**Product**
A wooden desk-top robotic arm kit, worked by hand through water pressure. The buyer builds it, then swings, lifts and grips with three separate hand controls.

**Who it is for**
- Schools and families, children from 8 years. They should see how liquid carries force, with nothing hidden in a box.
- 20,000 kits a year.

**What it must do**
- Swing through at least 80°.
- Reach at least 330 mm from the swing axis to the middle of the gripping faces.
- Bring the gripping faces' lower edge within 10 mm of the table, and raise it to at least 250 mm.
- Carry 50 g, and keep it upright all the way.
- Grip blocks about 25 mm wide; open to at least 130 mm between the middles of the gripping faces.
- Need no more than 20 N of thumb force on any control.
- Stand free on the table at full reach with its load.
- Preferably stay where it is when the hands come off.

**Limits**
- Built kit, without water: 500 g at most.
- Every loose part lies flat in our carton, 270 × 200 mm inside.
- No electricity.
- Built with wood glue and simple hand tools.
- Used indoors; expect drips.
- Toy safety to EN 71-1.

**Who makes it**
We make wooden toys and teaching kits. We have panel saws, CNC routers, lathes, moulders, drilling, sanding and tumbling, laser cutting, spray and print lines, packing, and a cutting press for card and foam. Regular suppliers cover moulded plastics, rubber, wire and sheet metal goods, fasteners, medical and laboratory disposables, textiles and electronics.

## Design

**What a thumb can do through water**

The load is small: 50 g is 0.49 N. The hard limits are the 20 N thumb and the fact that water only pulls as hard as the atmosphere pushes. I need six cheap cylinders that a child can see into, so I take plastic syringes, all alike. Each control is a pair joined by a tube. With equal bores, force and travel pass at 1:1, less the pistons' friction, which I put at about 3 N each, to be tested.

The bore hardly matters for pushing, but it decides the pull. A 5 ml syringe has a 12.45 mm bore, or 122 mm². A 20 N push makes 20 / 122 = 0.16 N/mm², 1.6 bar. Suction gives at most 0.1 × 122 = 12 N, and 9 N after the working piston's friction. A 9 mm bore would leave only about 3.4 N, which the swing below can't live with. So it is 5 ml throughout.

**Keeping the load upright**

The simplest boom is one rigid arm with the gripper on its end. It would tip the load through the whole lifting angle, and the load would act on the full length from shoulder to grip. I choose a parallelogram instead: two links a side, 220 mm between shafts, with the shafts 28 mm apart at both ends. The head then stays level, and the load acts as if it hung on the 220 mm alone: 0.49 × 220 = 108 N·mm with the boom level, against 0.49 × 394 = 193 N·mm for the rigid arm.

The lower shaft stands 138 mm above the table and 30 mm behind the swing axis. With the boom level, the middle of the pads reaches −30 + 220 + 174 = 364 mm. The boom runs from 29° below level to 56° above. At the bottom the head's lower shaft is at 138 − 220 sin 29° = 31 mm and the pads hang 25 mm below it, so they clear the table by 6 mm before play. The links have 0.4 mm of play on each shaft, and the shafts 0.1 mm in the cheeks, which lets the head droop by up to 1.0 × 174 / 24 = 7 mm there, so the pads may touch. At the top their lower edge is at 295 mm. A link is 238 mm long over its eyes and fits the carton.

The lift syringe stands in the tower, nozzle down, on a shelf that rocks in the two cheeks. Its plunger pushes a crosspiece between the lower links, 35 mm from their shaft. The 85° take 44 mm of stroke. The lever is 34 mm with the boom low, but 22 mm at 44° up, and that is about the worst place: the load asks 0.49 × 220 × cos 44° / 22 = 3.5 N, and the empty boom about 5 N. With 6 N for two pistons, the thumb needs about 14.5 N.

**Swinging back on suction**

A cord round a drum would give the swing a constant 30 mm lever, but a cord only pulls, so it needs a second cord or a spring. A syringe on a crank pin pushes and pulls. With the pin 35.5 mm from the axis, 90° takes 48 mm of stroke. The price is an uneven lever, down to 14 mm with the plunger right in. Suction must finish the swing there, with 9 N × 14 mm = 0.13 N·m.

That makes friction the main problem of the turntable. It is two 90 mm plywood discs, 9 mm apart, turning on a 4.5 mm dowel post, and it glides on a PTFE washer 60 mm across. I estimate 0.065 N·m with the arm loaded, half of what suction gives; this is still to be tested. The outstretched arm tries to tip the turntable, so two small discs on top of the post hold it down. A slip of 0.2 mm card sets their play while the upper one is glued. That play lets the pads dip about 2 mm.

The crank pin stands through both discs. At 20 N it bends over the 8.5 mm from the upper disc to the syringe's line: 170 N·mm on a 4.5 mm dowel is 19 N/mm², which beech carries easily. Its lower end runs in an arc groove in the base, whose ends stop the swing. At the other end, the syringe's nozzle passes through a 5 mm hole in a bracket and yaws there. The barrel's end takes the push on the bracket. The tube, clamped on the nozzle by a rubber ring behind the bracket, takes the pull.

**Fingers from one straight push**

Fingers on a linkage that keeps the pads parallel would need more links and pins on each side. I let each finger turn on one pin and accept that the pads are parallel at one opening only. I put that at 26 mm, to suit the 25 mm blocks. The plunger pushes a slider, and two short links shut the fingers. A stroke of 24 mm opens them to 150 mm between the pads' middles. Pins on the slider run in two slots of the deck, which guide it and stop the opening.

Near the parallel place the slider moves 17 mm per radian of finger. With 14 N left after friction, each pad presses with 14 × 17 / (2 × 90) = 1.3 N. To hold 0.49 N between two pads the foam needs a friction coefficient of only 0.19.

**Forty-three pieces from one sheet thickness**

Nearly everything flat is 3 mm plywood, 43 pieces a kit. Our press takes card and foam, so it cuts only the foam pads. Laser cutting would leave charred edges on every glued tab and on the children's hands. I rout the plywood. A round cutter can't leave a sharp inside corner, so corners that must seat a tab get a small drilled relief, and tabs get a 0.5 mm lead-in. Slots are 3.2 mm wide and take sheet from 3.0 to 3.2 mm. The notch in each console rail that takes two plates doesn't yet: it is 7.8 mm long, but two 3.2 mm plates with a 1.5 mm flange between them need 7.9 mm, so it must be lengthened.

All pins are 4.5 mm beech dowel, sawn and tumbled so that the ends are eased. Holes are 4.6 mm where a pin is fixed and 4.9 mm where it turns. Flat tabs 4 mm wide rock in 5.3 mm holes and save separate pins for the shelf and the crosspiece.

The base is 9 mm MDF, 203 × 178 mm, because its weight keeps the arm standing. Straight ahead, the load and the head pull over its edge with about 0.12 + 0.07 = 0.19 N·m. The base alone, about 240 g centred 101 mm behind that edge, gives 0.24 N·m. Bare MDF swells where water stands, so our spray line seals the base, with its glue faces masked.

The hand syringes sit in a separate console, 44 mm apart. Two plates pinch their flanges, a third steadies the nozzles, and four notched rails join the plates. I buy the syringes, PVC tube, rubber rings, elastic bands, washer and one screw eye. The wood is never part of the water's path.

**Tubes, building and repair**

The swing's tube runs in a short bend from bracket to console. The lift's enters the back of the tower under the shelf. The grip's runs in a free loop to the tower's top and on between the links. Besides what fills the tubes, the circuits hold 6, 5.5 and 5 ml. Even with all of this water on one side, a piston's back stays at least 9 mm inside the barrel's mouth.

The post and washer go on first. The tower is built round its shelf and lowered on. Then come the lift syringe and links, the gripper as a unit, the swing syringe and the console. In the gripper each pin is first glued into one layer and sets before a moving layer goes on. Rings hold the links, bands hold the lift and grip syringes, and tubes push on, so these come apart for repair. The glued turntable and console do not.

**Check against the brief**

- Swing: met by geometry, 90° (at least 80°); the return on suction is to be tested. Reach: met, 364 mm (at least 330). Height: 6 to 295 mm, less up to about 15 mm of play. The top is met, as 295 − 15 = 280 mm is above 250; the bottom is to be tested, since each millimetre by which the lift syringe fails to close raises the pads by 220 × cos 29° / 34.3 = 5.6 mm. Opening: met, 150 mm (at least 130). Load kept upright: met by the parallelogram, within about 4° of play.
- Thumb force: met by calculation for the lift, about 14.5 N at the worst angle, and for the swing, 65 / 14 + 6 = 11 N on the shortest lever; piston friction is to be tested. At 20 N the grip holds a 50 g block 25 mm wide if the foam's friction coefficient is above 0.19, also to be tested.
- Standing free: met, 0.24 against 0.19 N·m. Carton: met for the largest parts, as the base, 203 × 178 mm, and the links, 238 mm long, lie flat in 270 × 200 mm. Mass: about 440 g by estimate, to be weighed.
- No electricity: met. Hand building: met once the console rails' notches for two plates are lengthened.
- Drips: missed until two tests are passed. The plywood is unsealed, so drips must be wiped up at once. Before release, water left standing on the sealed base must show that the seal holds. The turntable, bare plywood under the lift syringe's nozzle, must still swing after a wetting.
- Staying put with hands off: missed with a load. Piston friction of about 6 N just holds the empty boom's 5 N, but not 8.5 N. The pads also keep only 6 × 17 / (2 × 90) = 0.57 N each, so a thumb stays on both plungers while carrying. An elastic band from tower to boom that takes 4 N off the lift syringe would leave it 8.5 − 4 = 4.5 N to hold, though lowering then asks more suction, and the foam needs a friction coefficient above 0.49 / (2 × 0.57) = 0.43. Both are to be tried with 50 g, but the brief only prefers this, so release need not wait.
- EN 71-1: missed as it stands, and the rest is to be tested. The screw eye can't stay: its 2 mm thread runs down the crossing of plunger ribs only 1 mm thick, so it sticks out and its hold is doubtful. Before release an eye without a thread must replace it, take the push as well as the pull, clear the tower's cheek and the upper disc, and pass a pull test. A clip round the thumb rest has no room, as the rim passes the cheek at about 0.5 mm and the disc at 0.8 mm. The model still has the screw eye, an unsealed base and the short rail notches, and lacks the band from tower to boom.
- Also to be tested: the tube's grip on the swing nozzle under suction, and the lift tube's tight turn under the shelf, where it may kink.
- Router time for 43 pieces a kit at 20,000 kits is not costed. It is the price of having no die for plywood.

design.py (build123d, millimetres) builds the pieces and their assembly, and ends with product, the parts list, where each made piece names the folder of its shop programs. Its other words: bodies: what moves as one, the first standing still; joins: how the copies of a body hold; joints: a tree, each at 0 in the pose drawn; flexible: thin and springy; stops: copies that meet at the end of a range; loops: pins that close a linkage; couples: gears, screws, belts and cables; cables: drawn only; order: each copy with the way it comes from, and how far; show: about six seconds of the product at work; in_place: wound, tied or threaded where it sits; carries: the load of its use; yearly: how many are made in a year; spec: the ratings, loads, sizes and flows of such a product; drives: what moves each axis; tools: tool points with their payload. Part 1 of 2:

FILE: design.py
"""Kit: plywood links on dowels, moved by three pairs of water-filled syringes."""
from math import acos, atan2, cos, degrees, pi, radians, sin, sqrt

from build123d import *


# Stock and fits
PLY = 3  # routed, as the shop has no die for plywood
GLUE_LINE = 0.1
SLOT = PLY + 2 * GLUE_LINE  # takes sheet of 3.0 to 3.2
DOWEL_D = 4.5
LEAD_IN, DOWEL_EDGE = 0.5, 0.3  # on tabs and notches, and tumbled onto the dowels' ends
FIXED_HOLE, RUNNING_HOLE = 4.6, 4.9
TRUNNION_W, TRUNNION_HOLE = 4, 5.3  # a flat tab that rocks in a round hole
SIDE_PLAY = 0.3  # between cut faces
SET_PLAY = 0.2  # caps, rings and retaining discs are pushed home against a slip of card this thick, which is then drawn out
CORNER_R = 1
RELIEF_R, RELIEF_OFFSET = 0.8, 0.7  # the router's relief in each inside corner
SHAFT_L, CRANK_PIN_L, SLIDER_PIN_L, FINGER_PIN_L = 66, 35, 26, 15
RING_BORE, RING_CORD = 4, 2  # rings also keep each finger on its elbow pin, and the screw eye on the crank pin
BAND_T, BAND_W = 1, 1.5

# Syringe 5 ml, all six alike, to the catalogue's sizes: bore 12.45, barrel 73.8 over its nozzle, 87 long when shut; Luer slip nozzle (ISO 80369-7, 6% taper)
BARREL_D, BORE_D, BARREL_L, BARREL_FLOOR, BARREL_CONE = 14.2, 12.45, 64.8, 1, 1
BEAD_D, BEAD_W, BEAD_IN = 12, 1, 2  # the bead inside the mouth that catches the piston
FLANGE_L, FLANGE_W, FLANGE_T = 24, 16.5, 1.5
NOZZLE_D, NOZZLE_L, NOZZLE_BORE, LUER_TAPER = 4, 9, 2, 0.06
NOZZLE_HOLE, BRACKET_HOLE = 4.9, 5  # the bracket's leaves the nozzle 9 degrees of yaw each way
PLUNGER_L, PISTON_D, PISTON_L, WATER_D = 77, 12.4, 5, 12
STEM_W, NECK_W, NECK_L, RIB_T = 11.8, 8, 25, 1
THUMB_D, THUMB_T = 15.4, 2
THUMB_SLOT_L, THUMB_SLOT_W, STEM_SLOT_W = 18, THUMB_T + SIDE_PLAY, 11.4
TUBE_D, TUBE_BORE, CUFF_D = 4.8, 3.2, 5.5  # the cuff is the tube's end, stretched over a nozzle
CUFF_L = NOZZLE_L - PLY - SET_PLAY - SIDE_PLAY
CUFF_GRIP = 0.2
TUBE_TAIL = 1  # the tube beyond a nozzle's tip that is held straight
EYE_BORE, EYE_WIRE, EYE_THREAD, EYE_SHANK_L, EYE_REACH = 4.8, 1.6, 2, 7, 4.5
EYE_TO_RIBS = 45  # degrees; turned so, the plunger's ribs pass the tower's cheek

# Base; the swivel axis is the origin
BASE_L, BASE_W, BASE_T = 203, 178, 9
BASE_CENTRE = (-9.5, -14)
BRACKET_AT, BRACKET_ANGLE = (77, -90), 143
BRACKET_TO_BARREL = PLY / 2 + SET_PLAY
BRACKET_W, BRACKET_FOOT_R = 15, 16
BRACKET_SKIRT_W, BRACKET_SKIRT_H = 22, 16
TENON_W, TENON_L = 16, 8  # of the bracket's foot
SWIVEL_Z = 33
POST_DEPTH = 7
STOP_W, STOP_DEPTH, STOP_REACH = 5.5, 6, 4  # the crank pin reaches into a groove under the turntable, whose ends stop the swivel

# Turntable and tower; x forward, y to the robot's left
DISC_D, DISC_GAP = 90, 9
WASHER_D, WASHER_BORE, WASHER_T = 60, 5, 0.5  # the turntable glides on it, so that suction alone swings the loaded arm back
LOWER_DISC_Z = BASE_T + WASHER_T
LOWER_DISC_TOP = LOWER_DISC_Z + PLY
UPPER_DISC_Z = LOWER_DISC_TOP + DISC_GAP
UPPER_DISC_TOP = UPPER_DISC_Z + PLY
TAB_END = LOWER_DISC_Z + 0.5  # the tabs in the lower disc stop short of its underside
RETAINER_D, RETAINER_Z = 14, UPPER_DISC_TOP + SET_PLAY
POST_Z = BASE_T - POST_DEPTH
POST_SPARE = 4 * (SLOT - PLY)  # the post reaches through its four discs on the thickest sheet too
POST_L = RETAINER_Z + 2 * PLY + POST_SPARE - POST_Z  # the lower retaining disc lies dry on the slip of card, which sets the play while the upper is glued on
KEY_INNER, KEY_NOTCH, KEY_OUTER, KEY_TOP, KEY_SHOULDER_R = 22, 40, 45.5, 32, 8
CRANK_R, CRANK_ANGLE = 35.5, 63
CHEEK_Y = 20  # inner faces of the tower's and the head's cheeks
FOOT_HALF, TOE_L, FOOT_TAB_L = 33, 3, 30
HEEL_X = -29.5  # short, so that the toe can hook under the upper disc
FRONT_FLARE, FRONT_WAIST = (31, 37, 22), (14, 47, 8)  # corners of the tower cheek: x, z and radius
REAR_FLARE, REAR_WAIST = (-32, 35, 16), (-22, 43, 3)
TOWER_TOP_R = 10
LOWER_PIVOT = Vector(-30, 138)
PIVOT_STEP = Vector(-1.5, 28)  # lower shaft to upper shaft, at both ends of the boom
UPPER_PIVOT = LOWER_PIVOT + PIVOT_STEP
SHELF_PIVOT, SHELF_L = Vector(-6, 49), 32
TOWER_BRACE_AT, TOWER_BRACE_L, TOWER_BRACE_H = Vector(-33.5, 152), 66, 13
TOWER_ARCH_L, TOWER_ARCH_H = 30, 3
HALVING = 3  # depth of each notch where a brace crosses a link or a cheek

# Boom; each link's outline runs from its tower pivot along x
LINK_L, LINK_EYE_R = 220, 9
LINK_Y = CHEEK_Y + PLY + SIDE_PLAY
LIFT_CRANK = Vector(35, 5)
LOWER_LINK_BACK = [(9, 8), (20, 6.8), (29, 9.5), (40, 19), (60, 35.5), (80, 47), (100, 53), (120, 54.5), (140, 51.5), (160, 43.5), (180, 31), (194, 18.5), (204, 10.8), (212, 9)]
LOWER_LINK_BELLY = [(8, -8.3), (18, -6.5), (30, -7.5), (40, -6), (46, -1), (51, 5.5), (60, 15), (80, 27.5), (100, 33.5), (118, 35), (140, 32.5), (160, 25), (175, 15), (185, 5), (191, -2.5), (198, -5.2), (207, -5.5), (213, -7.8)]
UPPER_LINK_BACK = [(10, 21.5), (30, 37), (60, 52), (100, 59), (150, 51.5), (180, 38.5), (205, 23.5)]
UPPER_LINK_BELLY = [(20, 6.5), (40, 22), (60, 33), (100, 40), (150, 31.5), (180, 18.5), (200, 4.5)]
UPPER_EYE_ANGLES = (45, -42)  # the slope at which the upper link meets its two eyes
BRACE_L, BRACE_H, BRACE_ARCH_L, BRACE_ARCH_H = 70, 19, 36, 7
BRACE_SEATS = {"rear": (26.5, 30.5, 125), "front": (207.5, 18, 60), "lower": (200, -2.5, -100)}  # notch floor x, y and direction
CROSSPIECE_UP, CROSSPIECE_DOWN, HOLDER_W = 12, 9, 26
THUMB_UP = 3
BAND_HOOK_Y = 6.5  # where the lift's band hooks under the thumb rest
BAND_CROSSING_X, BAND_CROSSING_Z = -4.8, -2.5  # where its two rear strands cross behind the stem

# Head; the origin is its lower shaft
DECK_Z = 7.2  # the grip's barrel passes just under the upper shaft, which keeps its flange in the deck
DECK_TAIL_W = 17
DECK_HALF = [(91, 16, 8), (62, CHEEK_Y, 30), (3, CHEEK_Y, 1), (3, DECK_TAIL_W / 2, 2), (-53, DECK_TAIL_W / 2, 2)]  # nose to tail: x, y and radius
DECK_TAB_X, DECK_TAB_L = 25.5, 17
HEAD_CHEEK = [(-9, -9, 9), (8, -9, 8), (11, 1.5, 3), (40, 1.5, 5), (40, 15, 5), (15, 15, 2), (4.5, 37, 9), (-10.5, 37, 8)]  # x, z and radius
FLANGE_X, FLANGE_SLOT_L = 10, 15
BARREL_BANDS_X = (-43, -25)
GRIP_BARREL_X = FLANGE_X + FLANGE_T / 2 - BARREL_L
FINGER_Z = DECK_Z + PLY + SET_PLAY
FINGER_LINK_Z = FINGER_Z + PLY + SET_PLAY
SLIDER_Z = FINGER_LINK_Z + PLY + SET_PLAY
GRIP_Z = SLIDER_Z + PLY / 2
PIN_Y, CAP_W = 8, 13
OVERTRAVEL = 2  # of the deck's slots past the shut fingers: the pins' play is taken up, and the push goes into the pads
SLIDER_TAIL_W, SLIDER_THUMB_X, SLIDER_BAND_X = 24, -10, -26
SLIDER_HALF = [(5, 0, 1.5), (7, 2.5, 4), (7, 15, 7), (-31, SLIDER_TAIL_W / 2, 1)]

# Fingers; the origin is the root pin, and the pads are parallel when x is straight ahead
FINGER_X, FINGER_EYE_R = 84, 6.5
ELBOW = Vector(10, 26)
FINGER_LINK_L, FINGER_LINK_BOW = 39, 4
FINGER_BACK = [(-4.5, 12), (0.5, 25), (8.5, 33), (20, 35), (35, 35.5), (50, 33), (64, 27.5), (74, 21.5)]
FINGER_BELLY = [(8, 8), (13, 17), (22, 22.5), (35, 24), (48, 22.5), (62, 18)]
FINGER_SLOPES = (85, -35)  # of both edges, at the root and toward the tip
FINGER_TIP, FINGER_TIP_W, FINGER_TAB_L = 105, 4, 12
TEETH_AT, TOOTH_W, TOOTH_H = (0.36, 0.52, 0.68, 0.84), 5, 2  # shares of the belly's length
PAD_X, PAD_Y = 90, 11  # middle of the pad plate's back
PAD_W, PAD_H, PAD_T, PAD_ABOVE = 32, 52, 3, 15
PAD_SLOT_Y, PAD_SLOT_L = -1, 11

# Console; the origin is on the table under the middle of the front plate's face
CONSOLE_AT, CONSOLE_ANGLE = (23, -227), -51
PLATE_L, PLATE_H, CONSOLE_Z = 132, 44, 24
HAND_PITCH, RAIL_X, RAIL_H, RAIL_NOSE, RAIL_END_R = 44, 24, 15, 12, 11
RAIL_NOTCH = (RAIL_H - CONSOLE_Z + PLATE_H / 2) / 2
PLATES_Y = (0, PLY + FLANGE_T + GLUE_LINE, PLY + BARREL_L + SET_PLAY)
PLUNGER_HOLE, BARREL_HOLE = 16, 14.6

SWIVEL, SWIVEL_ENDS = 25, (-39, 51)
LIFT, LIFT_ENDS = 44.5, (-29, 56)
FINGER, FINGER_ENDS = 19, (45, -7.3)  # shut, the foam pads press on each other
# Water in each pair of barrels: even with all of it on one side, the piston's back stays 9 or more inside the mouth
FILL_ML = {"swivel": 6, "lift": 5.5, "grip": 5}


def polar(radius, angle):
    return Vector(radius * cos(radians(angle)), radius * sin(radians(angle)))


def turned(point, angle):
    return point.rotate(Axis.Z, angle)


def bearing(vector):
    return degrees(atan2(vector.Y, vector.X))


def slider_x(finger_angle):
    """Where the slider's pins stand along the head at this opening of the fingers."""
    elbow = turned(ELBOW, finger_angle)
    return FINGER_X + elbow.X - sqrt(FINGER_LINK_L**2 - elbow.Y**2)


def lift_ram(lift):
    """From the shelf's pivot to the crosspiece's."""
    return LOWER_PIVOT + turned(LIFT_CRANK, lift) - SHELF_PIVOT


def swivel_ram(swivel):
    """From the bracket to the crank pin."""
    return polar(CRANK_R, 180 + swivel + CRANK_ANGLE) - Vector(BRACKET_AT)


def contour(*corners):
    """A face within straight edges; a corner is (x, y), or (x, y, radius) if it is rounded."""
    with BuildSketch(mode=Mode.PRIVATE) as sketch:
        with BuildLine():
            FilletPolyline([c[:2] for c in corners], radius=[c[2] if len(c) > 2 else 0 for c in corners], close=True)
        make_face()
    return sketch.sketch.face() if sketch.sketch.face().normal_at().Z > 0 else -sketch.sketch.face()


def both_sides(*corners):
    """The corners, then their mirror images across x, in order round the outline."""
    return [*corners, *[(c[0], -c[1], *c[2:]) for c in reversed(corners) if c[1]]]


def notch(x, y, direction, depth=2 * HALVING):
    """Cuts a slot for a crossing sheet, from its floor at x, y outward."""
    with Locations(Location((x, y), direction)):
        Rectangle(depth, SLOT, align=(Align.MIN, Align.CENTER), mode=Mode.SUBTRACT)


def thumb_slot(x):
    """Cuts the T-slot that takes a plunger, with its thumb rest's face at x and its stem toward -x."""
    with Locations((x - THUMB_T / 2, 0)):
        SlotOverall(THUMB_SLOT_L, THUMB_SLOT_W, rotation=90, mode=Mode.SUBTRACT)
        Rectangle(PLUNGER_L, STEM_SLOT_W, align=(Align.MAX, Align.CENTER), mode=Mode.SUBTRACT)


def holes(diameter, *places):
    with Locations(*places):
        Hole(diameter / 2)


def ease_corners(sheet, profile):
    """Gives each square outside corner of a sheet a lead-in, and each inside one a relief, so that tabs enter and seat."""
    face, outside, reliefs = profile.sketch.face(), [], []
    for corner in map(Vector, face.vertices()):
        ways = [e.tangent_at(end) * (1 - 2 * end) for e in face.edges() for end in (0, 1) if (e @ end - corner).length < 1e-4]
        if abs(ways[0].dot(ways[1])) < 0.5:
            centre = corner + (ways[0] + ways[1]).normalized() * RELIEF_OFFSET
            if face.is_inside(centre):
                outside.append(sheet.edges().filter_by(Axis.Z).sort_by_distance(corner)[0])
            else:
                reliefs.append(centre)
    if outside:
        chamfer(outside, LEAD_IN)
    if reliefs:
        holes(2 * RELIEF_R, *reliefs)


# ---------------------------------------------------------------- base and turntable

def make_base():
    first, last = (180 + CRANK_ANGLE + end for end in SWIVEL_ENDS)
    spare = degrees((STOP_W - DOWEL_D) / 2 / CRANK_R)
    with BuildPart() as base:
        with BuildSketch():
            with Locations(BASE_CENTRE):
                Rectangle(BASE_L, BASE_W)
            with Locations(BRACKET_AT):
                SlotCenterToCenter(TENON_W, SLOT, rotation=BRACKET_ANGLE, mode=Mode.SUBTRACT)  # the bracket's mortise
        extrude(amount=BASE_T)
        with BuildSketch(Plane.XY.offset(BASE_T)):
            Circle(FIXED_HOLE / 2)  # the post stands on this hole's floor
        extrude(amount=-POST_DEPTH, mode=Mode.SUBTRACT)
        with BuildSketch(Plane.XY.offset(BASE_T)):
            with BuildLine(mode=Mode.PRIVATE) as groove:
                CenterArc((0, 0), CRANK_R, first + spare, last - first - 2 * spare)
            SlotArc(groove.wire(), STOP_W)
        extrude(amount=-STOP_DEPTH, mode=Mode.SUBTRACT)
    return base.part


def make_bracket():
    height, neck, skirt = SWIVEL_Z - BASE_T, BRACKET_W / 2, BRACKET_SKIRT_W / 2
    with BuildPart() as bracket:
        with BuildSketch() as profile:
            with BuildLine():
                Line((-skirt, 0), (skirt, 0))
                for side in (1, -1):
                    TangentArc((side * skirt, 0), (side * neck, BRACKET_SKIRT_H), tangent=(0, 1))
                    Line((side * neck, BRACKET_SKIRT_H), (side * neck, height))
                ThreePointArc((neck, height), (0, height + neck), (-neck, height))
            make_face()
            notch(0, BRACKET_FOOT_R / 2, -90, BRACKET_FOOT_R)
        extrude(amount=PLY)
        holes(BRACKET_HOLE, (0, height))
        ease_corners(bracket, profile)
    return bracket.part


def make_bracket_foot():
    with BuildPart() as foot:
        with BuildSketch() as profile:
            Circle(BRACKET_FOOT_R)
            split(bisect_by=Plane.XZ, keep=Keep.BOTTOM)
            Rectangle(TENON_W, 2 * TENON_L)
            notch(0, BRACKET_FOOT_R / 2, 90, BRACKET_FOOT_R)
        extrude(amount=PLY)
        ease_corners(foot, profile)
    return foot.part


def turntable_disc(slot_length):
    with BuildPart() as disc:
        with BuildSketch() as profile:
            Circle(DISC_D / 2)
            with GridLocations(0, 2 * CHEEK_Y + PLY, 1, 2):
                Rectangle(slot_length + 2 * GLUE_LINE, SLOT, mode=Mode.SUBTRACT)
            notch(KEY_NOTCH, 0, 0)
            notch(-KEY_NOTCH, 0, 180)
        extrude(amount=PLY)
        holes(RUNNING_HOLE, (0, 0))
        holes(FIXED_HOLE, polar(CRANK_R, CRANK_ANGLE))
        ease_corners(disc, profile)
    return disc.part


def make_lower_disc():
    return turntable_disc(FOOT_TAB_L)


def make_upper_disc():
    return turntable_disc(2 * FOOT_HALF)


def make_turntable_key():
    with BuildPart() as key:
        with BuildSketch() as profile:
            add(contour((KEY_INNER, LOWER_DISC_TOP), (KEY_NOTCH, LOWER_DISC_TOP), (KEY_NOTCH, TAB_END), (KEY_OUTER, TAB_END),
                        (KEY_OUTER, KEY_TOP, KEY_SHOULDER_R), (KEY_INNER, KEY_TOP, 2 * CORNER_R)))
            notch(KEY_NOTCH, UPPER_DISC_Z + PLY / 2, 180, KEY_NOTCH)
        extrude(amount=PLY)
        ease_corners(key, profile)
    return key.part


def make_retaining_disc():
    with BuildPart() as disc:
        with BuildSketch():
            Circle(RETAINER_D / 2)
        extrude(amount=PLY)
        holes(FIXED_HOLE, (0, 0))
    return disc.part


# ---------------------------------------------------------------- tower

def top_tangent(waist, side):
    """Where a straight edge from the tower's waist meets its round top."""
    span = Vector(waist[:2]) - UPPER_PIVOT
    return UPPER_PIVOT + polar(TOWER_TOP_R, bearing(span) + side * degrees(acos(TOWER_TOP_R / span.length)))


def make_tower_cheek():
    front, rear = top_tangent(FRONT_WAIST, 1), top_tangent(REAR_WAIST, -1)
    toe, tab = FOOT_HALF + TOE_L, FOOT_TAB_L / 2
    foot = [(-FOOT_HALF, UPPER_DISC_TOP), (HEEL_X, UPPER_DISC_TOP), (HEEL_X, LOWER_DISC_TOP),
            (-tab, LOWER_DISC_TOP), (-tab, TAB_END), (tab, TAB_END), (tab, LOWER_DISC_TOP),
            (toe, LOWER_DISC_TOP), (toe, UPPER_DISC_Z), (FOOT_HALF, UPPER_DISC_Z), (FOOT_HALF, UPPER_DISC_TOP)]
    corners = [REAR_WAIST, REAR_FLARE, *[(x, z, 0) for x, z in foot], FRONT_FLARE, FRONT_WAIST]
    with BuildPart() as cheek:
        with BuildSketch() as profile:
            with BuildLine():
                FilletPolyline(rear, *[c[:2] for c in corners], front, radius=[c[2] for c in corners])
                ThreePointArc(front, UPPER_PIVOT + polar(TOWER_TOP_R, 90), rear)
            make_face()
            notch(TOWER_BRACE_AT.X - HALVING, TOWER_BRACE_AT.Y, 180)
        extrude(amount=PLY)
        holes(FIXED_HOLE, LOWER_PIVOT, UPPER_PIVOT)
        holes(TRUNNION_HOLE, SHELF_PIVOT)
        ease_corners(cheek, profile)
    return cheek.part


def crescent(length, height, arch_length, arch_height, notch_y):
    """A brace that bulges toward +x and is notched over two sheets."""
    with BuildPart() as brace:
        with BuildSketch() as profile:
            with BuildLine():
                ThreePointArc((0, -length / 2), (height, 0), (0, length / 2))
                Line((0, length / 2), (0, arch_length / 2))
                ThreePointArc((0, arch_length / 2), (arch_height, 0), (0, -arch_length / 2))
                Line((0, -arch_length / 2), (0, -length / 2))
            make_face()
            fillet(profile.vertices().filter_by(lambda v: abs(v.Y) > notch_y), LEAD_IN)
            for side in (1, -1):
                notch(HALVING, side * (notch_y + PLY / 2), 180)
        extrude(amount=PLY)
        ease_corners(brace, profile)
    return brace.part


def make_tower_brace():
    return crescent(TOWER_BRACE_L, TOWER_BRACE_H, TOWER_ARCH_L, TOWER_ARCH_H, CHEEK_Y)


def make_syringe_shelf():
    with BuildPart() as shelf:
        with BuildSketch() as profile:
            RectangleRounded(SHELF_L, 2 * (CHEEK_Y - SIDE_PLAY), CORNER_R)
            Rectangle(TRUNNION_W, 2 * (CHEEK_Y + PLY))
        extrude(amount=PLY)
        holes(NOZZLE_HOLE, (0, 0))
        ease_corners(shelf, profile)
    return shelf.part


# ---------------------------------------------------------------- boom

def arched_link(back, belly, eye_angles):
    """Two flowing edges between two round eyes."""
    ends = Vector(0, 0), Vector(LINK_L, 0)
    slopes = [polar(1, angle) for angle in eye_angles]
    with BuildSketch(mode=Mode.PRIVATE) as sketch:
        with BuildLine():
            top, bottom = ([end + turned(slope, side) * LINK_EYE_R for end, slope in zip(ends, slopes)] for side in (90, -90))
            Spline(top[0], *back, top[1], tangents=slopes)
            Spline(bottom[0], *belly, bottom[1], tangents=slopes)
            ThreePointArc(top[0], ends[0] - slopes[0] * LINK_EYE_R, bottom[0])
            ThreePointArc(top[1], ends[1] + slopes[1] * LINK_EYE_R, bottom[1])
        make_face()
    return sketch.sketch


def make_lower_link():
    with BuildPart() as link:
        with BuildSketch() as profile:
            add(arched_link(LOWER_LINK_BACK, LOWER_LINK_BELLY, (0, 0)))
            notch(*BRACE_SEATS["lower"])
        extrude(amount=PLY)
        holes(RUNNING_HOLE, (0, 0), (LINK_L, 0))
        holes(TRUNNION_HOLE, LIFT_CRANK)
        ease_corners(link, profile)
    return link.part


def make_upper_link():
    with BuildPart() as link:
        with BuildSketch() as profile:
            add(arched_link(UPPER_LINK_BACK, UPPER_LINK_BELLY, UPPER_EYE_ANGLES))
            notch(*BRACE_SEATS["rear"])
            notch(*BRACE_SEATS["front"])
        extrude(amount=PLY)
        holes(RUNNING_HOLE, (0, 0), (LINK_L, 0))
        ease_corners(link, profile)
    return link.part


def make_boom_brace():
    return crescent(BRACE_L, BRACE_H, BRACE_ARCH_L, BRACE_ARCH_H, LINK_Y)


def make_crosspiece():
    with BuildPart() as crosspiece:
        with BuildSketch() as profile:
            with Locations(((CROSSPIECE_UP - CROSSPIECE_DOWN) / 2, 0)):
                RectangleRounded(CROSSPIECE_UP + CROSSPIECE_DOWN, 2 * (LINK_Y - SIDE_PLAY), CORNER_R)
            Rectangle(TRUNNION_W, 2 * (LINK_Y + PLY))
            thumb_slot(THUMB_UP)
        extrude(amount=PLY)
        ease_corners(crosspiece, profile)
    return crosspiece.part


def make_plunger_holder():
    with BuildPart() as holder:
        with BuildSketch():
            with Locations(((CROSSPIECE_UP - CROSSPIECE_DOWN) / 2, 0)):
                RectangleRounded(CROSSPIECE_UP + CROSSPIECE_DOWN, HOLDER_W, CORNER_R)
            thumb_slot(THUMB_UP)
        extrude(amount=PLY)
    return holder.part


# ---------------------------------------------------------------- head and gripper

def make_head_cheek():
    with BuildPart() as cheek:
        with BuildSketch() as profile:
            add(contour(*HEAD_CHEEK))
            with Locations((DECK_TAB_X, DECK_Z + PLY / 2)):
                Rectangle(DECK_TAB_L + 2 * GLUE_LINE, SLOT, mode=Mode.SUBTRACT)
        extrude(amount=PLY)
        holes(FIXED_HOLE, (0, 0), PIVOT_STEP)
        ease_corners(cheek, profile)
    return cheek.part


def make_deck():
    rear, front = slider_x(FINGER_ENDS[0]), slider_x(FINGER_ENDS[1]) + OVERTRAVEL
    with BuildPart() as deck:
        with BuildSketch() as profile:
            add(contour(*both_sides(*DECK_HALF)))
            with Locations((DECK_TAB_X, 0)):
                Rectangle(DECK_TAB_L, 2 * (CHEEK_Y + PLY))
            with Locations((FLANGE_X, 0)):
                SlotOverall(FLANGE_SLOT_L, FLANGE_T + SIDE_PLAY, rotation=90, mode=Mode.SUBTRACT)  # takes the barrel's flange
            with Locations(*[((rear + front) / 2, side * PIN_Y) for side in (1, -1)]):  # the slots guide the slider, and stop it when the fingers are open
                SlotCenterToCenter(front - rear - (RUNNING_HOLE - DOWEL_D), RUNNING_HOLE, mode=Mode.SUBTRACT)
        extrude(amount=PLY)
        holes(FIXED_HOLE, (FINGER_X, PIN_Y), (FINGER_X, -PIN_Y))
        ease_corners(deck, profile)
    return deck.part


def make_oval_cap():
    with BuildPart() as cap:
        with BuildSketch():
            SlotCenterToCenter(2 * PIN_Y, CAP_W, rotation=90)
        extrude(amount=PLY)
        holes(FIXED_HOLE, (0, PIN_Y), (0, -PIN_Y))
    return cap.part


def make_slider():
    with BuildPart() as slider:
        with BuildSketch():
            add(contour(*both_sides(*SLIDER_HALF)))
            thumb_slot(SLIDER_THUMB_X)
        extrude(amount=PLY)
        holes(FIXED_HOLE, (0, PIN_Y), (0, -PIN_Y))
    return slider.part


def make_finger_link():
    with BuildPart() as link:
        with BuildSketch():
            with BuildLine(mode=Mode.PRIVATE) as middle:
                ThreePointArc((0, 0), (FINGER_LINK_L / 2, FINGER_LINK_BOW), (FINGER_LINK_L, 0))
            SlotArc(middle.wire(), CAP_W)
        extrude(amount=PLY)
        holes(RUNNING_HOLE, (0, 0))
        holes(FIXED_HOLE, (FINGER_LINK_L, 0))
    return link.part


def make_finger():
    heel = (PAD_X - PAD_W / 2, PAD_Y)
    along, onward = (polar(1, slope) for slope in FINGER_SLOPES)
    with BuildPart() as finger:
        with BuildSketch() as profile:
            with BuildLine():
                back = Spline(turned(along, 90) * FINGER_EYE_R, *FINGER_BACK, tangents=(along, onward))
                belly = Spline(turned(along, -90) * FINGER_EYE_R, *FINGER_BELLY, heel, tangents=(along, onward))
                ThreePointArc(back @ 0, -along * FINGER_EYE_R, belly @ 0)
                Polyline(back @ 1, (FINGER_TIP, PAD_Y + FINGER_TIP_W), (FINGER_TIP, PAD_Y), heel)
            make_face()
            with Locations((PAD_X, PAD_Y)):
                Rectangle(FINGER_TAB_L, 2 * (PLY - GLUE_LINE))
            with Locations(*[Location(belly @ share, bearing(belly % share)) for share in TEETH_AT]):
                add(contour((-TOOTH_W, TOOTH_H), (0, -TOOTH_H, CORNER_R), (TOOTH_W, TOOTH_H)))
        extrude(amount=PLY)
        holes(RUNNING_HOLE, (0, 0), ELBOW)
        ease_corners(finger, profile)
    return finger.part


def make_pad_plate():
    with BuildPart() as plate:
        with BuildSketch() as profile:
            RectangleRounded(PAD_W, PAD_H, CORNER_R)
            with Locations((0, PAD_H / 2 - PAD_ABOVE)):
                Rectangle(FINGER_TAB_L + 2 * GLUE_LINE, SLOT, mode=Mode.SUBTRACT)
            with Locations((0, PAD_SLOT_Y)):
                Rectangle(SLOT, PAD_SLOT_L, mode=Mode.SUBTRACT)
        extrude(amount=PLY)
        ease_corners(plate, profile)
    return plate.part


def make_foam_pad():
    with BuildPart() as pad:
        with BuildSketch():
            RectangleRounded(PAD_W, PAD_H, CORNER_R)
        extrude(amount=PAD_T)
    return pad.part


# ---------------------------------------------------------------- console

def console_plate(hole):
    with BuildPart() as plate:
        with BuildSketch() as profile:
            SlotOverall(PLATE_L, PLATE_H)
            for x in (-RAIL_X, RAIL_X):
                for side in (1, -1):
                    notch(x, side * (PLATE_H / 2 - RAIL_NOTCH), side * 90, RAIL_H)
        extrude(amount=PLY)
        with GridLocations(HAND_PITCH, 0, 3, 1):
            Hole(hole / 2)
        ease_corners(plate, profile)
    return plate.part


def make_console_front_plate():
    return console_plate(PLUNGER_HOLE)


def make_console_middle_plate():
    return console_plate(BARREL_HOLE)


def make_console_rear_plate():
    return console_plate(NOZZLE_HOLE)


def make_console_rail():
    front, rear = -RAIL_NOSE, PLATES_Y[-1] + PLY + RAIL_NOSE
    with BuildPart() as rail:
        with BuildSketch() as profile:
            add(contour((front, 0, RAIL_END_R), (rear, 0, RAIL_END_R), (rear, RAIL_H, 2 * CORNER_R), (front, RAIL_H, 2 * CORNER_R)))
            notch(PLATES_Y[2] + PLY / 2, RAIL_H - RAIL_NOTCH, 90, RAIL_H)
            with Locations((-GLUE_LINE, RAIL_H - RAIL_NOTCH)):  # one notch takes both front plates, with the flanges between them
                Rectangle(PLATES_Y[1] + SLOT, RAIL_H, align=Align.MIN, mode=Mode.SUBTRACT)
        extrude(amount=PLY)
        ease_corners(rail, profile)
    return rail.part


# ---------------------------------------------------------------- dowels

def dowel(length):
    with BuildPart() as pin:
        with BuildSketch():
            Circle(DOWEL_D / 2)
        extrude(amount=length)
        chamfer(pin.edges().filter_by(GeomType.CIRCLE), DOWEL_EDGE)
    return pin.part


def make_shaft():
    return dowel(SHAFT_L)


def make_post():
    return dowel(POST_L)


def make_crank_pin():
    return dowel(CRANK_PIN_L)


def make_slider_pin():
    return dowel(SLIDER_PIN_L)


def make_finger_pin():
    return dowel(FINGER_PIN_L)


# ---------------------------------------------------------------- bought parts

def make_barrel():
    """The origin is the middle of the closed end; the nozzle points to -z."""
    root, bore, bead = (NOZZLE_D + LUER_TAPER * NOZZLE_L) / 2, BORE_D / 2, BARREL_L - BEAD_IN
    with BuildPart() as barrel:
        with BuildSketch(Plane.XZ):
            add(contour((NOZZLE_BORE / 2, -NOZZLE_L), (NOZZLE_D / 2, -NOZZLE_L), (root, 0), (BARREL_D / 2, BARREL_CONE, 1), (BARREL_D / 2, BARREL_L),
                        (bore, BARREL_L), (bore, bead + BEAD_W / 2), (BEAD_D / 2, bead), (bore, bead - BEAD_W / 2),
                        (bore, BARREL_FLOOR + BARREL_CONE), (NOZZLE_BORE / 2, BARREL_FLOOR)))
        revolve(axis=Axis.Z)
        with BuildSketch(Plane.XY.offset(BARREL_L)):
            Ellipse(FLANGE_W / 2, FLANGE_L / 2)
            Circle(BORE_D / 2, mode=Mode.SUBTRACT)
        extrude(amount=-FLANGE_T)
    return barrel.part


def make_plunger():
    """The origin is the middle of the piston's face."""
    neck, lip, waist = PLUNGER_L - THUMB_T, PISTON_D / 2, PISTON_D / 2 - 0.5
    with BuildPart() as plunger:
        with BuildSketch(Plane.XZ):
            Polygon((0, 0), (NOZZLE_BORE / 2, 0), (lip, BARREL_CONE), (lip, 2), (waist, 2.5), (waist, PISTON_L - 1.5), (lip, PISTON_L - 1), (lip, PISTON_L),
                    (0, PISTON_L), align=None)
            add(contour((0, neck), (THUMB_D / 2, neck, 0.5), (THUMB_D / 2, PLUNGER_L, 1), (0, PLUNGER_L)))
        revolve(axis=Axis.Z)
        with BuildSketch(Plane.XZ, Plane.YZ):
            Polygon((STEM_W / 2, PISTON_L), (STEM_W / 2, neck - NECK_L), (NECK_W / 2, neck),
                    (-NECK_W / 2, neck), (-STEM_W / 2, neck - NECK_L), (-STEM_W / 2, PISTON_L), align=None)
        extrude(amount=RIB_T / 2, both=True)
    return plunger.part


def make_swivel_plunger():
    """The same plunger as the other five, with the hole that the screw eye's point pierces for itself in the thumb rest and the crossing of the ribs."""
    with BuildPart() as plunger:
        add(make_plunger())
        with Locations((0, 0, PLUNGER_L)):
            Hole(0.4 * EYE_THREAD, EYE_SHANK_L + 1)
    return plunger.part


def make_screw_eye():
    """The origin is the middle of the eye, whose axis is y; the shank points to -z."""
    with BuildPart() as eye:
        Torus((EYE_BORE + EYE_WIRE) / 2, EYE_WIRE / 2, rotation=(90, 0, 0))
        with BuildSketch(Plane.XY.offset(-(EYE_BORE + EYE_WIRE) / 2)):
            Circle(EYE_THREAD / 2)
        extrude(amount=(EYE_BORE + EYE_WIRE) / 2 - EYE_REACH - EYE_SHANK_L)
    return eye.part


def make_tube_end():
    """The end of a tube, stretched over a nozzle; the origin is the nozzle's tip."""
    tip = (NOZZLE_D - CUFF_GRIP) / 2
    mouth = tip + LUER_TAPER * CUFF_L / 2
    with BuildPart() as end:
        with BuildSketch(Plane.XZ):
            Polygon((mouth, CUFF_L), (tip, 0), (TUBE_BORE / 2, 0), (TUBE_BORE / 2, -TUBE_TAIL), (TUBE_D / 2, -TUBE_TAIL), (TUBE_D / 2, 0),
                    (CUFF_D / 2, 0), (CUFF_D / 2, CUFF_L), align=None)
        revolve(axis=Axis.Z)
    return end.part


def make_thrust_washer():
    with BuildPart() as washer:
        with BuildSketch():
            Circle(WASHER_D / 2)
        extrude(amount=WASHER_T)
        holes(WASHER_BORE, (0, 0))
    return washer.part


def make_ring():
    with BuildPart() as ring:
        Torus((RING_BORE + RING_CORD) / 2, RING_CORD / 2)
    return ring.part


def make_barrel_band():
    """Wound round the barrel and the deck's tail, with one turn between them."""
    r, half = BARREL_D / 2, DECK_TAIL_W / 2
    under = -r - BAND_T - PLY
    with BuildPart() as band:
        with BuildSketch():
            inside = contour((-half, under), (half, under), (r, r, r - 0.1), (-r, r, r - 0.1))
            offset(inside, BAND_T)
            add(inside, mode=Mode.SUBTRACT)
            with Locations((0, -r - BAND_T / 2)):
                Rectangle(2 * half, BAND_T)
        extrude(amount=BAND_W / 2, both=True)
    return band.part


def make_slider_band():
    """Wound round the slider's legs and the plunger's stem."""
    half, rib = SLIDER_TAIL_W / 2 + 0.4, (STEM_W + NECK_W) / 4 + 0.1
    with BuildPart() as band:
        with BuildSketch():
            inside = contour(*both_sides((half, PLY / 2), (RIB_T / 2, rib), (-RIB_T / 2, rib), (-half, PLY / 2)))
            offset(inside, BAND_T)
            add(inside, mode=Mode.SUBTRACT)
        extrude(amount=BAND_W / 2, both=True)
    return band.part


def make_lift_band():
    """Stretched round the crosspiece: in front, one strand lies under the thumb rest and one across the stem; behind, two cross over the stem and keep it in its slot."""
    r = BAND_T / 2
    front, back, top, bottom = 1.5 * PLY + r, -PLY / 2 - r, CROSSPIECE_UP + r, -CROSSPIECE_DOWN - r
    y, hook = HOLDER_W / 2 - 1.5, THUMB_UP - THUMB_T - r
    lower = [(front + r, 0, bottom + 2), (front + r, 1, bottom + 2), (front, y - 1, bottom + 2), (front, y, bottom), (back, y, bottom), (back, y - 1, bottom + 2)]
    upper = [(BAND_CROSSING_X, -BAND_HOOK_Y, hook), (back, -y, top - 2), (back, -y, top), (front, -y, top), (front, -y, top - 2), (front, -BAND_HOOK_Y, hook), (front, 0, hook)]
    with BuildPart() as band:
        for side, over in ((1, 0), (-1, BAND_T + 0.1)):  # one strand passes over the other
            with BuildLine() as path:
                FilletPolyline(*[(x, side * y, z) for x, y, z in (*lower, (BAND_CROSSING_X - over, 0, BAND_CROSSING_Z), *upper)], radius=0.6)
            with BuildSketch(Plane(path.wire() @ 0, z_dir=path.wire() % 0)):
                Circle(r)
            sweep(path=path.wire())
    return band.part


# ---------------------------------------------------------------- where each link stands

def upright(point):
    """A place in the side view of the tower, the boom or the head."""
    return Pos(point.X, 0, point.Y)


def sides(inner):
    """The places of a left and a right sheet whose inner faces lie at this distance from the middle."""
    return Pos(0, inner + PLY, 0) * Rot(90, 0, 0), Pos(0, -inner, 0) * Rot(90, 0, 0)


def across(direction):
    """A sheet across the robot, centred in its thickness, with its x rising at this angle."""
    return Rot(0, -direction, 0) * Pos(0, 0, -PLY / 2)


def flat(side):
    """A left piece as it is, or turned over for the right."""
    return Pos() if side > 0 else Pos(0, 0, PLY) * Rot(180, 0, 0)


def brace_seat(name):
    x, y, direction = BRACE_SEATS[name]
    return upright(Vector(x, y) - polar(HALVING, direction)) * across(direction)


def at(place, x=0.0, y=0.0, z=0.0):
    return [round(v, 3) for v in (place * Pos(x, y, z)).position]


def way(place, x, y, z):
    return [round(v, 5) for v in ((place * Pos(x, y, z)).position - place.position).normalized()]

ON_EDGE = sides(-PLY / 2)[0]
LYING = Rot(0, 90, 0) * Rot(0, 0, 90)  # a syringe along x, with its flange upright
TOWER = Rot(0, 0, 180 + SWIVEL)
LOWER_BOOM = TOWER * upright(LOWER_PIVOT) * Rot(0, -LIFT, 0)
UPPER_BOOM = TOWER * upright(UPPER_PIVOT) * Rot(0, -LIFT, 0)
HEAD = TOWER * upright(LOWER_PIVOT + polar(LINK_L, LIFT))
SHAFTS = [TOWER * upright(LOWER_PIVOT), TOWER * upright(UPPER_PIVOT), HEAD, HEAD * upright(PIVOT_STEP)]
CRANK_PIN = TOWER * Pos(polar(CRANK_R, CRANK_ANGLE))
SHELF = TOWER * upright(SHELF_PIVOT) * Rot(0, 90 - bearing(lift_ram(LIFT)), 0)
CROSSPIECE = SHELF * Pos(0, 0, lift_ram(LIFT).length)
BRACKET = Pos(*BRACKET_AT, BASE_T) * Rot(0, 0, BRACKET_ANGLE)
SWIVEL_RAM = Pos(*BRACKET_AT, SWIVEL_Z) * Rot(0, 0, bearing(swivel_ram(SWIVEL)))
SLIDER = HEAD * Pos(slider_x(FINGER), 0, 0)
CONSOLE = Pos(*CONSOLE_AT) * Rot(0, 0, CONSOLE_ANGLE)

HANDS = {"left": 1, "right": -1}
LINK_ANGLE = bearing(Vector(FINGER_X - slider_x(FINGER), 0) + turned(ELBOW, FINGER))
FINGERS = [HEAD * Pos(FINGER_X, side * PIN_Y, 0) * Rot(0, 0, side * FINGER) for side in HANDS.values()]
FINGER_LINKS = [SLIDER * Pos(0, side * PIN_Y, 0) * Rot(0, 0, side * LINK_ANGLE) for side in HANDS.values()]
ELBOWS = [link * Pos(FINGER_LINK_L, 0, 0) for link in FINGER_LINKS]
PAD_Z = FINGER_Z + PLY / 2 + PAD_ABOVE - PAD_H / 2
PADS = [finger * Pos(PAD_X, side * PAD_Y, PAD_Z) * Rot(0, 0, 90 - side * 90) * Rot(90, 0, 0) for finger, side in zip(FINGERS, HANDS.values())]

# Each syringe's barrel, and the length of the water in it: swivel, lift and grip, then their hand syringes
AXES = ("swivel", "lift", "grip")
BARRELS = [
    SWIVEL_RAM * Pos(BRACKET_TO_BARREL, 0, 0) * LYING,
    SHELF * Pos(0, 0, PLY / 2),
    HEAD * Pos(GRIP_BARREL_X, 0, GRIP_Z) * LYING,
    *[CONSOLE * Pos(k * HAND_PITCH, PLY + BARREL_L, CONSOLE_Z) * Rot(90, 0, 0) for k in (1, 0, -1)]]
SHUT_L = BARREL_FLOOR + PLUNGER_L
WATER = [
    swivel_ram(SWIVEL).length - BRACKET_TO_BARREL - EYE_REACH - SHUT_L,
    lift_ram(LIFT).length + THUMB_UP - PLY / 2 - SHUT_L,
    slider_x(FINGER) + SLIDER_THUMB_X - GRIP_BARREL_X - SHUT_L]
WATER += [1000 * FILL_ML[axis] / (pi * BORE_D**2 / 4) - working for axis, working in zip(AXES, WATER)]
PLUNGERS = [barrel * Pos(0, 0, BARREL_FLOOR + water) for barrel, water in zip(BARRELS, WATER)]
NOZZLES = [barrel * Pos(0, 0, -NOZZLE_L) for barrel in BARRELS]
SCREW_EYE = PLUNGERS[0] * Pos(0, 0, PLUNGER_L + EYE_REACH)
RING_Y = LINK_Y + PLY + SET_PLAY + RING_CORD / 2
EYE_RING_Z = (EYE_WIRE + RING_CORD) / 2 + SET_PLAY

if __name__ == "__main__":
    cheek, head_cheek, key, retainer = make_tower_cheek(), make_head_cheek(), make_turntable_key(), make_retaining_disc()
    lower_link, upper_link, brace = make_lower_link(), make_upper_link(), make_boom_brace()
    cap, finger, finger_link, pad_plate, pad = make_oval_cap(), make_finger(), make_finger_link(), make_pad_plate(), make_foam_pad()
    shaft, slider_pin, finger_pin, rail = make_shaft(), make_slider_pin(), make_finger_pin(), make_console_rail()
    barrel, plunger, cuff, ring, barrel_band = make_barrel(), make_plunger(), make_tube_end(), make_ring(), make_barrel_band()
    plates = [CONSOLE * Pos(0, y + PLY, CONSOLE_Z) * Rot(90, 0, 0) for y in PLATES_Y]
    rails = [CONSOLE * Pos(0, 0, CONSOLE_Z) * Rot(0, roll, 0) * Pos(x, 0, -CONSOLE_Z) * Rot(0, 0, 90) * ON_EDGE for roll in (0, 180) for x in (-RAIL_X, RAIL_X)]
    assembly = Compound(children=[
        Pos() * make_base(),  # Base-1
        Pos(0, 0, POST_Z) * make_post(),  # Post-1
        *[Pos(0, 0, RETAINER_Z + k * PLY) * retainer for k in range(2)],  # Retaining disc
        BRACKET * ON_EDGE * make_bracket_foot(),  # Bracket foot-1
        BRACKET * Rot(0, 0, 90) * ON_EDGE * make_bracket(),  # Bracket-1
        Pos(0, 0, BASE_T) * make_thrust_washer(),  # Thrust washer-1
        TOWER * Pos(0, 0, LOWER_DISC_Z) * make_lower_disc(),  # Lower disc-1
        TOWER * Pos(0, 0, UPPER_DISC_Z) * make_upper_disc(),  # Upper disc-1
        *[TOWER * Rot(0, 0, angle) * ON_EDGE * key for angle in (0, 180)],  # Turntable key
        CRANK_PIN * Pos(0, 0, BASE_T - STOP_REACH) * make_crank_pin(),  # Crank pin-1
        *[TOWER * side * cheek for side in sides(CHEEK_Y)],  # Tower cheek
        TOWER * upright(TOWER_BRACE_AT) * across(180) * make_tower_brace(),  # Tower brace-1
        SHELF * across(0) * make_syringe_shelf(),  # Syringe shelf-1
        *[place * Rot(90, 0, 0) * Pos(0, 0, -SHAFT_L / 2) * shaft for place in SHAFTS],  # Shaft
        *[place * Pos(0, side * RING_Y, 0) * Rot(90, 0, 0) * ring for place in SHAFTS for side in (1, -1)],  # Ring
        *[LOWER_BOOM * side * lower_link for side in sides(LINK_Y)],  # Lower link
        *[UPPER_BOOM * side * upper_link for side in sides(LINK_Y)],  # Upper link
        LOWER_BOOM * brace_seat("lower") * brace,  # Boom brace-1
        *[UPPER_BOOM * brace_seat(seat) * brace for seat in ("rear", "front")],  # Boom brace
        CROSSPIECE * across(90) * make_crosspiece(),  # Crosspiece-1
        CROSSPIECE * Pos(PLY, 0, 0) * across(90) * make_plunger_holder(),  # Plunger holder-1
        CROSSPIECE * make_lift_band(),  # Lift band-1
        *[HEAD * side * head_cheek for side in sides(CHEEK_Y)],  # Head cheek
        HEAD * Pos(0, 0, DECK_Z) * make_deck(),  # Deck-1
        *[HEAD * Pos(FINGER_X, 0, z) * cap for z in (DECK_Z - PLY, FINGER_LINK_Z)],  # Oval cap
        *[SLIDER * Pos(0, 0, z) * cap for z in (DECK_Z - PLY - SET_PLAY, FINGER_Z, SLIDER_Z + PLY)],  # Oval cap
        SLIDER * Pos(0, 0, SLIDER_Z) * make_slider(),  # Slider-1
        *[place * Pos(0, 0, SLIDER_Z + 2 * PLY - SLIDER_PIN_L) * slider_pin for place in FINGER_LINKS],  # Slider pin
        *[place * Pos(0, 0, FINGER_LINK_Z + PLY - FINGER_PIN_L) * finger_pin for place in FINGERS + ELBOWS],  # Finger pin
        *[place * Pos(0, 0, FINGER_Z - SET_PLAY - RING_CORD / 2) * ring for place in ELBOWS],  # Ring
        *[place * Pos(0, 0, FINGER_Z) * flat(side) * finger for place, side in zip(FINGERS, HANDS.values())],  # Finger
        *[place * Pos(0, 0, FINGER_LINK_Z) * flat(side) * finger_link for place, side in zip(FINGER_LINKS, HANDS.values())],  # Finger link
        *[place * pad_plate for place in PADS],  # Pad plate
        *[place * Pos(0, 0, PLY) * pad for place in PADS],  # Foam pad
        *[HEAD * Pos(x, 0, GRIP_Z) * LYING * barrel_band for x in BARREL_BANDS_X],  # Barrel band
        SLIDER * Pos(SLIDER_BAND_X, 0, GRIP_Z) * LYING * make_slider_band(),  # Slider band-1
        plates[0] * make_console_front_plate(),  # Console front plate-1
        plates[1] * make_console_middle_plate(),  # Console middle plate-1
        plates[2] * make_console_rear_plate(),  # Console rear plate-1
        *[place * rail for place in rails],  # Console rail
        *[place * barrel for place in BARRELS],  # Syringe barrel
        PLUNGERS[0] * Rot(0, 0, EYE_TO_RIBS) * make_swivel_plunger(),  # Swivel plunger-1
        *[place * plunger for place in PLUNGERS[1:]],  # Syringe plunger
        SCREW_EYE * make_screw_eye(),  # Screw eye-1
        *[place * cuff for place in NOZZLES],  # Tube end
        NOZZLES[0] * Pos(0, 0, CUFF_L - RING_CORD / 2) * ring,  # Ring-11
        *[CRANK_PIN * Pos(0, 0, SWIVEL_Z + side * EYE_RING_Z) * ring for side in (-1, 1)],  # Ring
    ])


# ---------------------------------------------------------------- the product

def copies(name, *numbers):
    return [f"{name}-{n}" for n in numbers]


def made(material, finish, *names):
    return {name: {"folder": name.lower().replace(" ", "_"), "material": material, "finish": finish} for name in names}


def joined(how, first, *others):
    return [[first, other, how] for other in others]


def hinge(name, on, moves, place, axis, **more):
    return {"name": name, "type": "hinge", "on": on, "moves": moves, "at": at(place), "axis": axis, **more}


def slide(name, on, moves, place, travel, **more):
    return {"name": name, "type": "slide", "on": on, "moves": moves, "at": at(place), "axis": way(place, 0, 0, 1), "range": travel, **more}


def put(names, direction, travel):
    return {"put": [names] if isinstance(names, str) else names, "from": direction, "travel": travel}


def moves(place, *steps):
    return [[round(v, 3) for v in (place * Pos(step)).position - place.position] for step in steps]


UP, DOWN = [0, 0, 1], [0, 0, -1]
AHEAD, BEHIND, LEFT, RIGHT = way(TOWER, 1, 0, 0), way(TOWER, -1, 0, 0), way(TOWER, 0, 1, 0), way(TOWER, 0, -1, 0)
OPERATOR, ROBOT = way(CONSOLE, 0, -1, 0), way(CONSOLE, 0, 1, 0)
SWIVEL_RANGE = [end - SWIVEL for end in SWIVEL_ENDS]
LIFT_RANGE = [end - LIFT for end in LIFT_ENDS]
STROKES = [
    sorted(round(swivel_ram(end).length - swivel_ram(SWIVEL).length, 2) for end in SWIVEL_ENDS),
    [round(lift_ram(end).length - lift_ram(LIFT).length, 2) for end in LIFT_ENDS],
    [round(slider_x(end) - slider_x(FINGER), 2) for end in FINGER_ENDS]]
RAMS = ("swivel ram", "lift ram", "grip")
BARREL_BODIES = ("swivel barrel", "shelf", "head", "base", "base", "base")
PLUNGER_BODIES = ("swivel plunger", "crosspiece", "slider", *[f"{axis} hand plunger" for axis in AXES])
PLUNGER_COPIES = ["Swivel plunger-1", *copies("Syringe plunger", 1, 2, 3, 4, 5)]
TUBE_DYES = ("#dfe27a plastic", "#7a1a12 plastic", "#1680e0 plastic")
BARREL_DYES = ("#e4d81e plastic", "#260a0a plastic", "#14247a plastic")
SYRINGE = "syringe 5 ml, Luer slip (hydraulic cylinder, bore 12.45)"
TUBE = "PVC tube 3.2 x 4.8"
THUMB_N, WORKING_BAR, PAYLOAD_KG = 20, 1.6, 0.05


def piston(k, sense):
    return [PLUNGER_BODIES[k], at(PLUNGERS[k]), way(PLUNGERS[k], 0, 0, sense)]


def barrel_floor(k):
    return [BARREL_BODIES[k], at(BARRELS[k], 0, 0, BARREL_FLOOR), way(BARRELS[k], 0, 0, 1)]


def nozzle(k, sense):
    return [BARREL_BODIES[k], at(NOZZLES[k], 0, 0, -TUBE_TAIL), way(NOZZLES[k], 0, 0, sense)]


# The tubes' ways from each working syringe to its hand syringe
TUBE_WAYS = [
    [["base", [115, -115, 47], [0.75, -0.6, 0.3]], ["base", [138, -180, 39], [-0.3, -0.9, -0.35]]],
    [["tower", at(TOWER, -24, 7, 28), way(TOWER, -1, 0.3, 0)], ["base", [101, -60, 29], [0.4, -0.9, 0]], ["base", [107, -140, 26], [-0.25, -0.95, 0]]],
    [["upper boom", at(UPPER_BOOM, 22, 12, 21), way(UPPER_BOOM, -1, 0.1, -0.25)], ["base", [88, -90, 68], [0, -0.7, -0.7]]]]


def tube_way(k):
    return [nozzle(k, -1), *TUBE_WAYS[k], nozzle(k + 3, 1)]


product = {
    "name": "Kit",
    "yearly": 20000,
    "pieces": {
        **made("MDF", "MDF", "Base"),
        **made("plywood", "plywood", "Bracket", "Bracket foot", "Lower disc", "Upper disc", "Turntable key", "Retaining disc", "Tower cheek", "Tower brace",
               "Syringe shelf", "Lower link", "Upper link", "Boom brace", "Crosspiece", "Plunger holder", "Head cheek", "Deck", "Oval cap", "Slider",
               "Finger link", "Finger", "Pad plate", "Console front plate", "Console middle plate", "Console rear plate", "Console rail"),
        **made("beech", "beech", "Shaft", "Post", "Crank pin", "Slider pin", "Finger pin"),
        **made("foam", "#cfdc2a foam", "Foam pad"),
        "Syringe barrel": {"bought": SYRINGE, "material": "PP", "finish": "clear", "grams": 2.4},
        "Syringe plunger": {"bought": SYRINGE, "material": "PP", "finish": "white plastic", "grams": 2.2},
        "Swivel plunger": {"bought": SYRINGE, "material": "PP", "finish": "white plastic", "grams": 2.2},
        "Screw eye": {"bought": "screw eye 2 x 7, eye 4.8", "material": "mild steel S235", "finish": "zinc steel", "grams": 0.5,
                      "threads": [{"male": True, "d": EYE_THREAD, "pitch": -0.9, "from": [0, 0, -EYE_REACH], "to": [0, 0, -EYE_REACH - EYE_SHANK_L]}]},
        "Tube end": {"bought": TUBE, "material": "PVC", "finish": "clear", "flexible": True, "grams": 0.1},
        "Thrust washer": {"bought": f"PTFE washer {WASHER_BORE} x {WASHER_D} x {WASHER_T}", "material": "PTFE", "finish": "white plastic", "grams": 3},
        "Ring": {"bought": "ORING 4x2", "material": "rubber NBR", "finish": "black rubber"},  # a retainer, stretched onto its dowel or tube; it seals nothing
        "Barrel band": {"bought": "elastic band 20 x 1.5", "material": "rubber NR", "finish": "red rubber", "grams": 0.1},
        "Slider band": {"bought": "elastic band 15 x 1.5", "material": "rubber NR", "finish": "red rubber", "grams": 0.1},
        "Lift band": {"bought": "elastic band 25 x 1", "material": "rubber NR", "finish": "#33204a rubber", "grams": 0.1},
    },
    "bodies": {
        "base": ["Base-1"],
        "tower": ["Lower disc-1", "Upper disc-1", "Crank pin-1", "Tower brace-1", *copies("Turntable key", 1, 2), *copies("Tower cheek", 1, 2),
                  *copies("Shaft", 1, 2), *copies("Ring", 1, 2, 3, 4, 12, 13)],
        "swivel barrel": ["Syringe barrel-1", "Tube end-1", "Ring-11"],
        "swivel plunger": ["Swivel plunger-1", "Screw eye-1"],
        "lower boom": [*copies("Lower link", 1, 2), "Boom brace-1"],
        "upper boom": [*copies("Upper link", 1, 2), *copies("Boom brace", 2, 3)],
        "shelf": ["Syringe shelf-1", "Syringe barrel-2", "Tube end-2"],
        "crosspiece": ["Crosspiece-1", "Plunger holder-1", "Syringe plunger-1", "Lift band-1"],
        "head": ["Deck-1", *copies("Head cheek", 1, 2), *copies("Shaft", 3, 4), *copies("Ring", 5, 6, 7, 8), *copies("Oval cap", 1, 2),
                 *copies("Finger pin", 1, 2), "Syringe barrel-3", "Tube end-3", *copies("Barrel band", 1, 2)],
        "slider": ["Slider-1", *copies("Oval cap", 3, 4, 5), *copies("Slider pin", 1, 2), "Syringe plunger-2", "Slider band-1"],
        **{f"{hand} finger": [f"Finger-{n}", f"Pad plate-{n}", f"Foam pad-{n}"] for n, hand in enumerate(HANDS, 1)},
        **{f"{hand} link": [f"Finger link-{n}", f"Finger pin-{n + 2}", f"Ring-{n + 8}"] for n, hand in enumerate(HANDS, 1)},
        **{body: [copy] for body, copy in zip(PLUNGER_BODIES[3:], PLUNGER_COPIES[3:])},
    },
    "joins": [
        *joined("glue", "Post-1", "Base-1", "Retaining disc-2"),
        *joined("glue", "Bracket foot-1", "Bracket-1", "Base-1"),
        *[join for disc in ("Lower disc-1", "Upper disc-1") for join in joined("glue", disc, "Crank pin-1", *copies("Turntable key", 1, 2), *copies("Tower cheek", 1, 2))],
        *joined("glue", "Tower brace-1", *copies("Tower cheek", 1, 2)),
        *joined("glue", "Boom brace-1", *copies("Lower link", 1, 2)),
        *[join for n in (2, 3) for join in joined("glue", f"Boom brace-{n}", *copies("Upper link", 1, 2))],
        *joined("glue", "Crosspiece-1", "Plunger holder-1"),
        *joined("glue", "Deck-1", *copies("Head cheek", 1, 2)),
        *[join for n in (1, 2) for join in (
            *joined("glue", f"Finger pin-{n}", "Deck-1", *copies("Oval cap", 1, 2)),
            *joined("glue", f"Slider pin-{n}", "Slider-1", *copies("Oval cap", 3, 4, 5)),
            *joined("glue", f"Finger link-{n}", f"Finger pin-{n + 2}"),
            *joined("glue", f"Pad plate-{n}", f"Finger-{n}", f"Foam pad-{n}"),
            *joined("press", f"Finger pin-{n + 2}", f"Ring-{n + 8}"),
            *joined("tie", f"Barrel band-{n}", "Deck-1", "Syringe barrel-3"))],
        *[join for n in range(1, 5) for join in (
            *joined("press", f"Shaft-{n}", *copies("Ring", 2 * n - 1, 2 * n)),
            *joined("glue", f"Console rail-{n}", "Console front plate-1", "Console middle plate-1", "Console rear plate-1"))],
        *[[f"Tube end-{n}", f"Syringe barrel-{n}", "press"] for n in range(1, 7)],
        *joined("press", "Tube end-1", "Ring-11"),
        *joined("press", "Crank pin-1", *copies("Ring", 12, 13)),
        *joined("tie", "Lift band-1", "Plunger holder-1", "Syringe plunger-1"),
        *joined("tie", "Slider band-1", "Slider-1", "Syringe plunger-2"),
    ],
    "joints": [
        hinge("swivel", "base", "tower", Pos(0, 0, BASE_T), UP, range=SWIVEL_RANGE),
        hinge("lift", "tower", "lower boom", LOWER_BOOM, RIGHT, range=LIFT_RANGE),
        slide("grip", "head", "slider", PLUNGERS[2], STROKES[2]),
        # the nozzle yaws 5 degrees each way, free in the bracket's hole; the barrel's cone takes the push, and the ring that clamps the tube behind it the pull
        hinge("swivel barrel", "base", "swivel barrel", SWIVEL_RAM, UP),
        slide("swivel ram", "swivel barrel", "swivel plunger", PLUNGERS[0], STROKES[0]),
        hinge("upper links", "tower", "upper boom", UPPER_BOOM, RIGHT),
        hinge("head", "lower boom", "head", HEAD, RIGHT),
        hinge("shelf", "tower", "shelf", SHELF, RIGHT),
        slide("lift ram", "shelf", "crosspiece", PLUNGERS[1], STROKES[1]),
        *[hinge(f"{hand} finger", "head", f"{hand} finger", place * Pos(0, 0, FINGER_Z), UP) for hand, place in zip(HANDS, FINGERS)],
        *[hinge(f"{hand} link", "slider", f"{hand} link", place * Pos(0, 0, FINGER_LINK_Z), UP) for hand, place in zip(HANDS, FINGER_LINKS)],
        *[slide(f"{axis} hand", "base", PLUNGER_BODIES[k + 3], PLUNGERS[k + 3], [-STROKES[k][1], -STROKES[k][0]]) for k, axis in enumerate(AXES)],
    ],
    "loops": [
        {"between": ["swivel plunger", "tower"], "at": at(SCREW_EYE), "axis": UP},
        {"between": ["upper boom", "head"], "at": at(SHAFTS[3]), "axis": RIGHT},
        {"between": ["crosspiece", "lower boom"], "at": at(CROSSPIECE), "axis": RIGHT},
        *[{"between": [f"{hand} link", f"{hand} finger"], "at": at(place, 0, 0, FINGER_LINK_Z), "axis": UP} for hand, place in zip(HANDS, ELBOWS)],
    ],
    "couples": [{"follows": f"{axis} hand", "drive": RAMS[k], "ratio": -1, "cable": True} for k, axis in enumerate(AXES)],
    # The lift ends where one or the other of its pistons bottoms, just before the links nest
    "stops": [
        *[{"joint": "swivel", "at": end, "between": ["Crank pin-1", "Base-1"]} for end in SWIVEL_RANGE],
        {"joint": "grip", "at": STROKES[2][0], "between": ["Slider pin-1", "Deck-1"]},
        {"joint": "grip", "at": STROKES[2][1], "between": copies("Foam pad", 1, 2)},
    ],
    # Rated at a thumb's 20 N, peak at 35 N, on each crank's mean lever; in truth each piston's friction takes some 3 N, and pulling gives 12 N at most
    # On the swivel's shortest lever, 14 mm, pulling leaves 0.13 N m, twice the friction of the loaded turntable on its washer
    # There is no brake: that friction just holds the empty boom, and a thumb stays on the plunger while it carries a load
    "drives": [
        {"joint": "swivel", "by": ["Syringe barrel-1", "Swivel plunger-1"], "rated": 0.6, "peak": 1.05, "speed": 45},
        {"joint": "lift", "by": ["Syringe barrel-2", "Syringe plunger-1"], "rated": 0.58, "peak": 1.0, "speed": 40},
        {"joint": "grip", "by": ["Syringe barrel-3", "Syringe plunger-2"], "rated": THUMB_N, "peak": 35, "speed": 25},
    ],
    "tools": [{"on": "Foam pad-1", "at": at(PADS[0], 0, 0, PLY + PAD_T), "payload_kg": PAYLOAD_KG}],
    "carries": [{"on": copies("Foam pad", 1, 2), "newtons": round(9.81 * PAYLOAD_KG, 1)}],
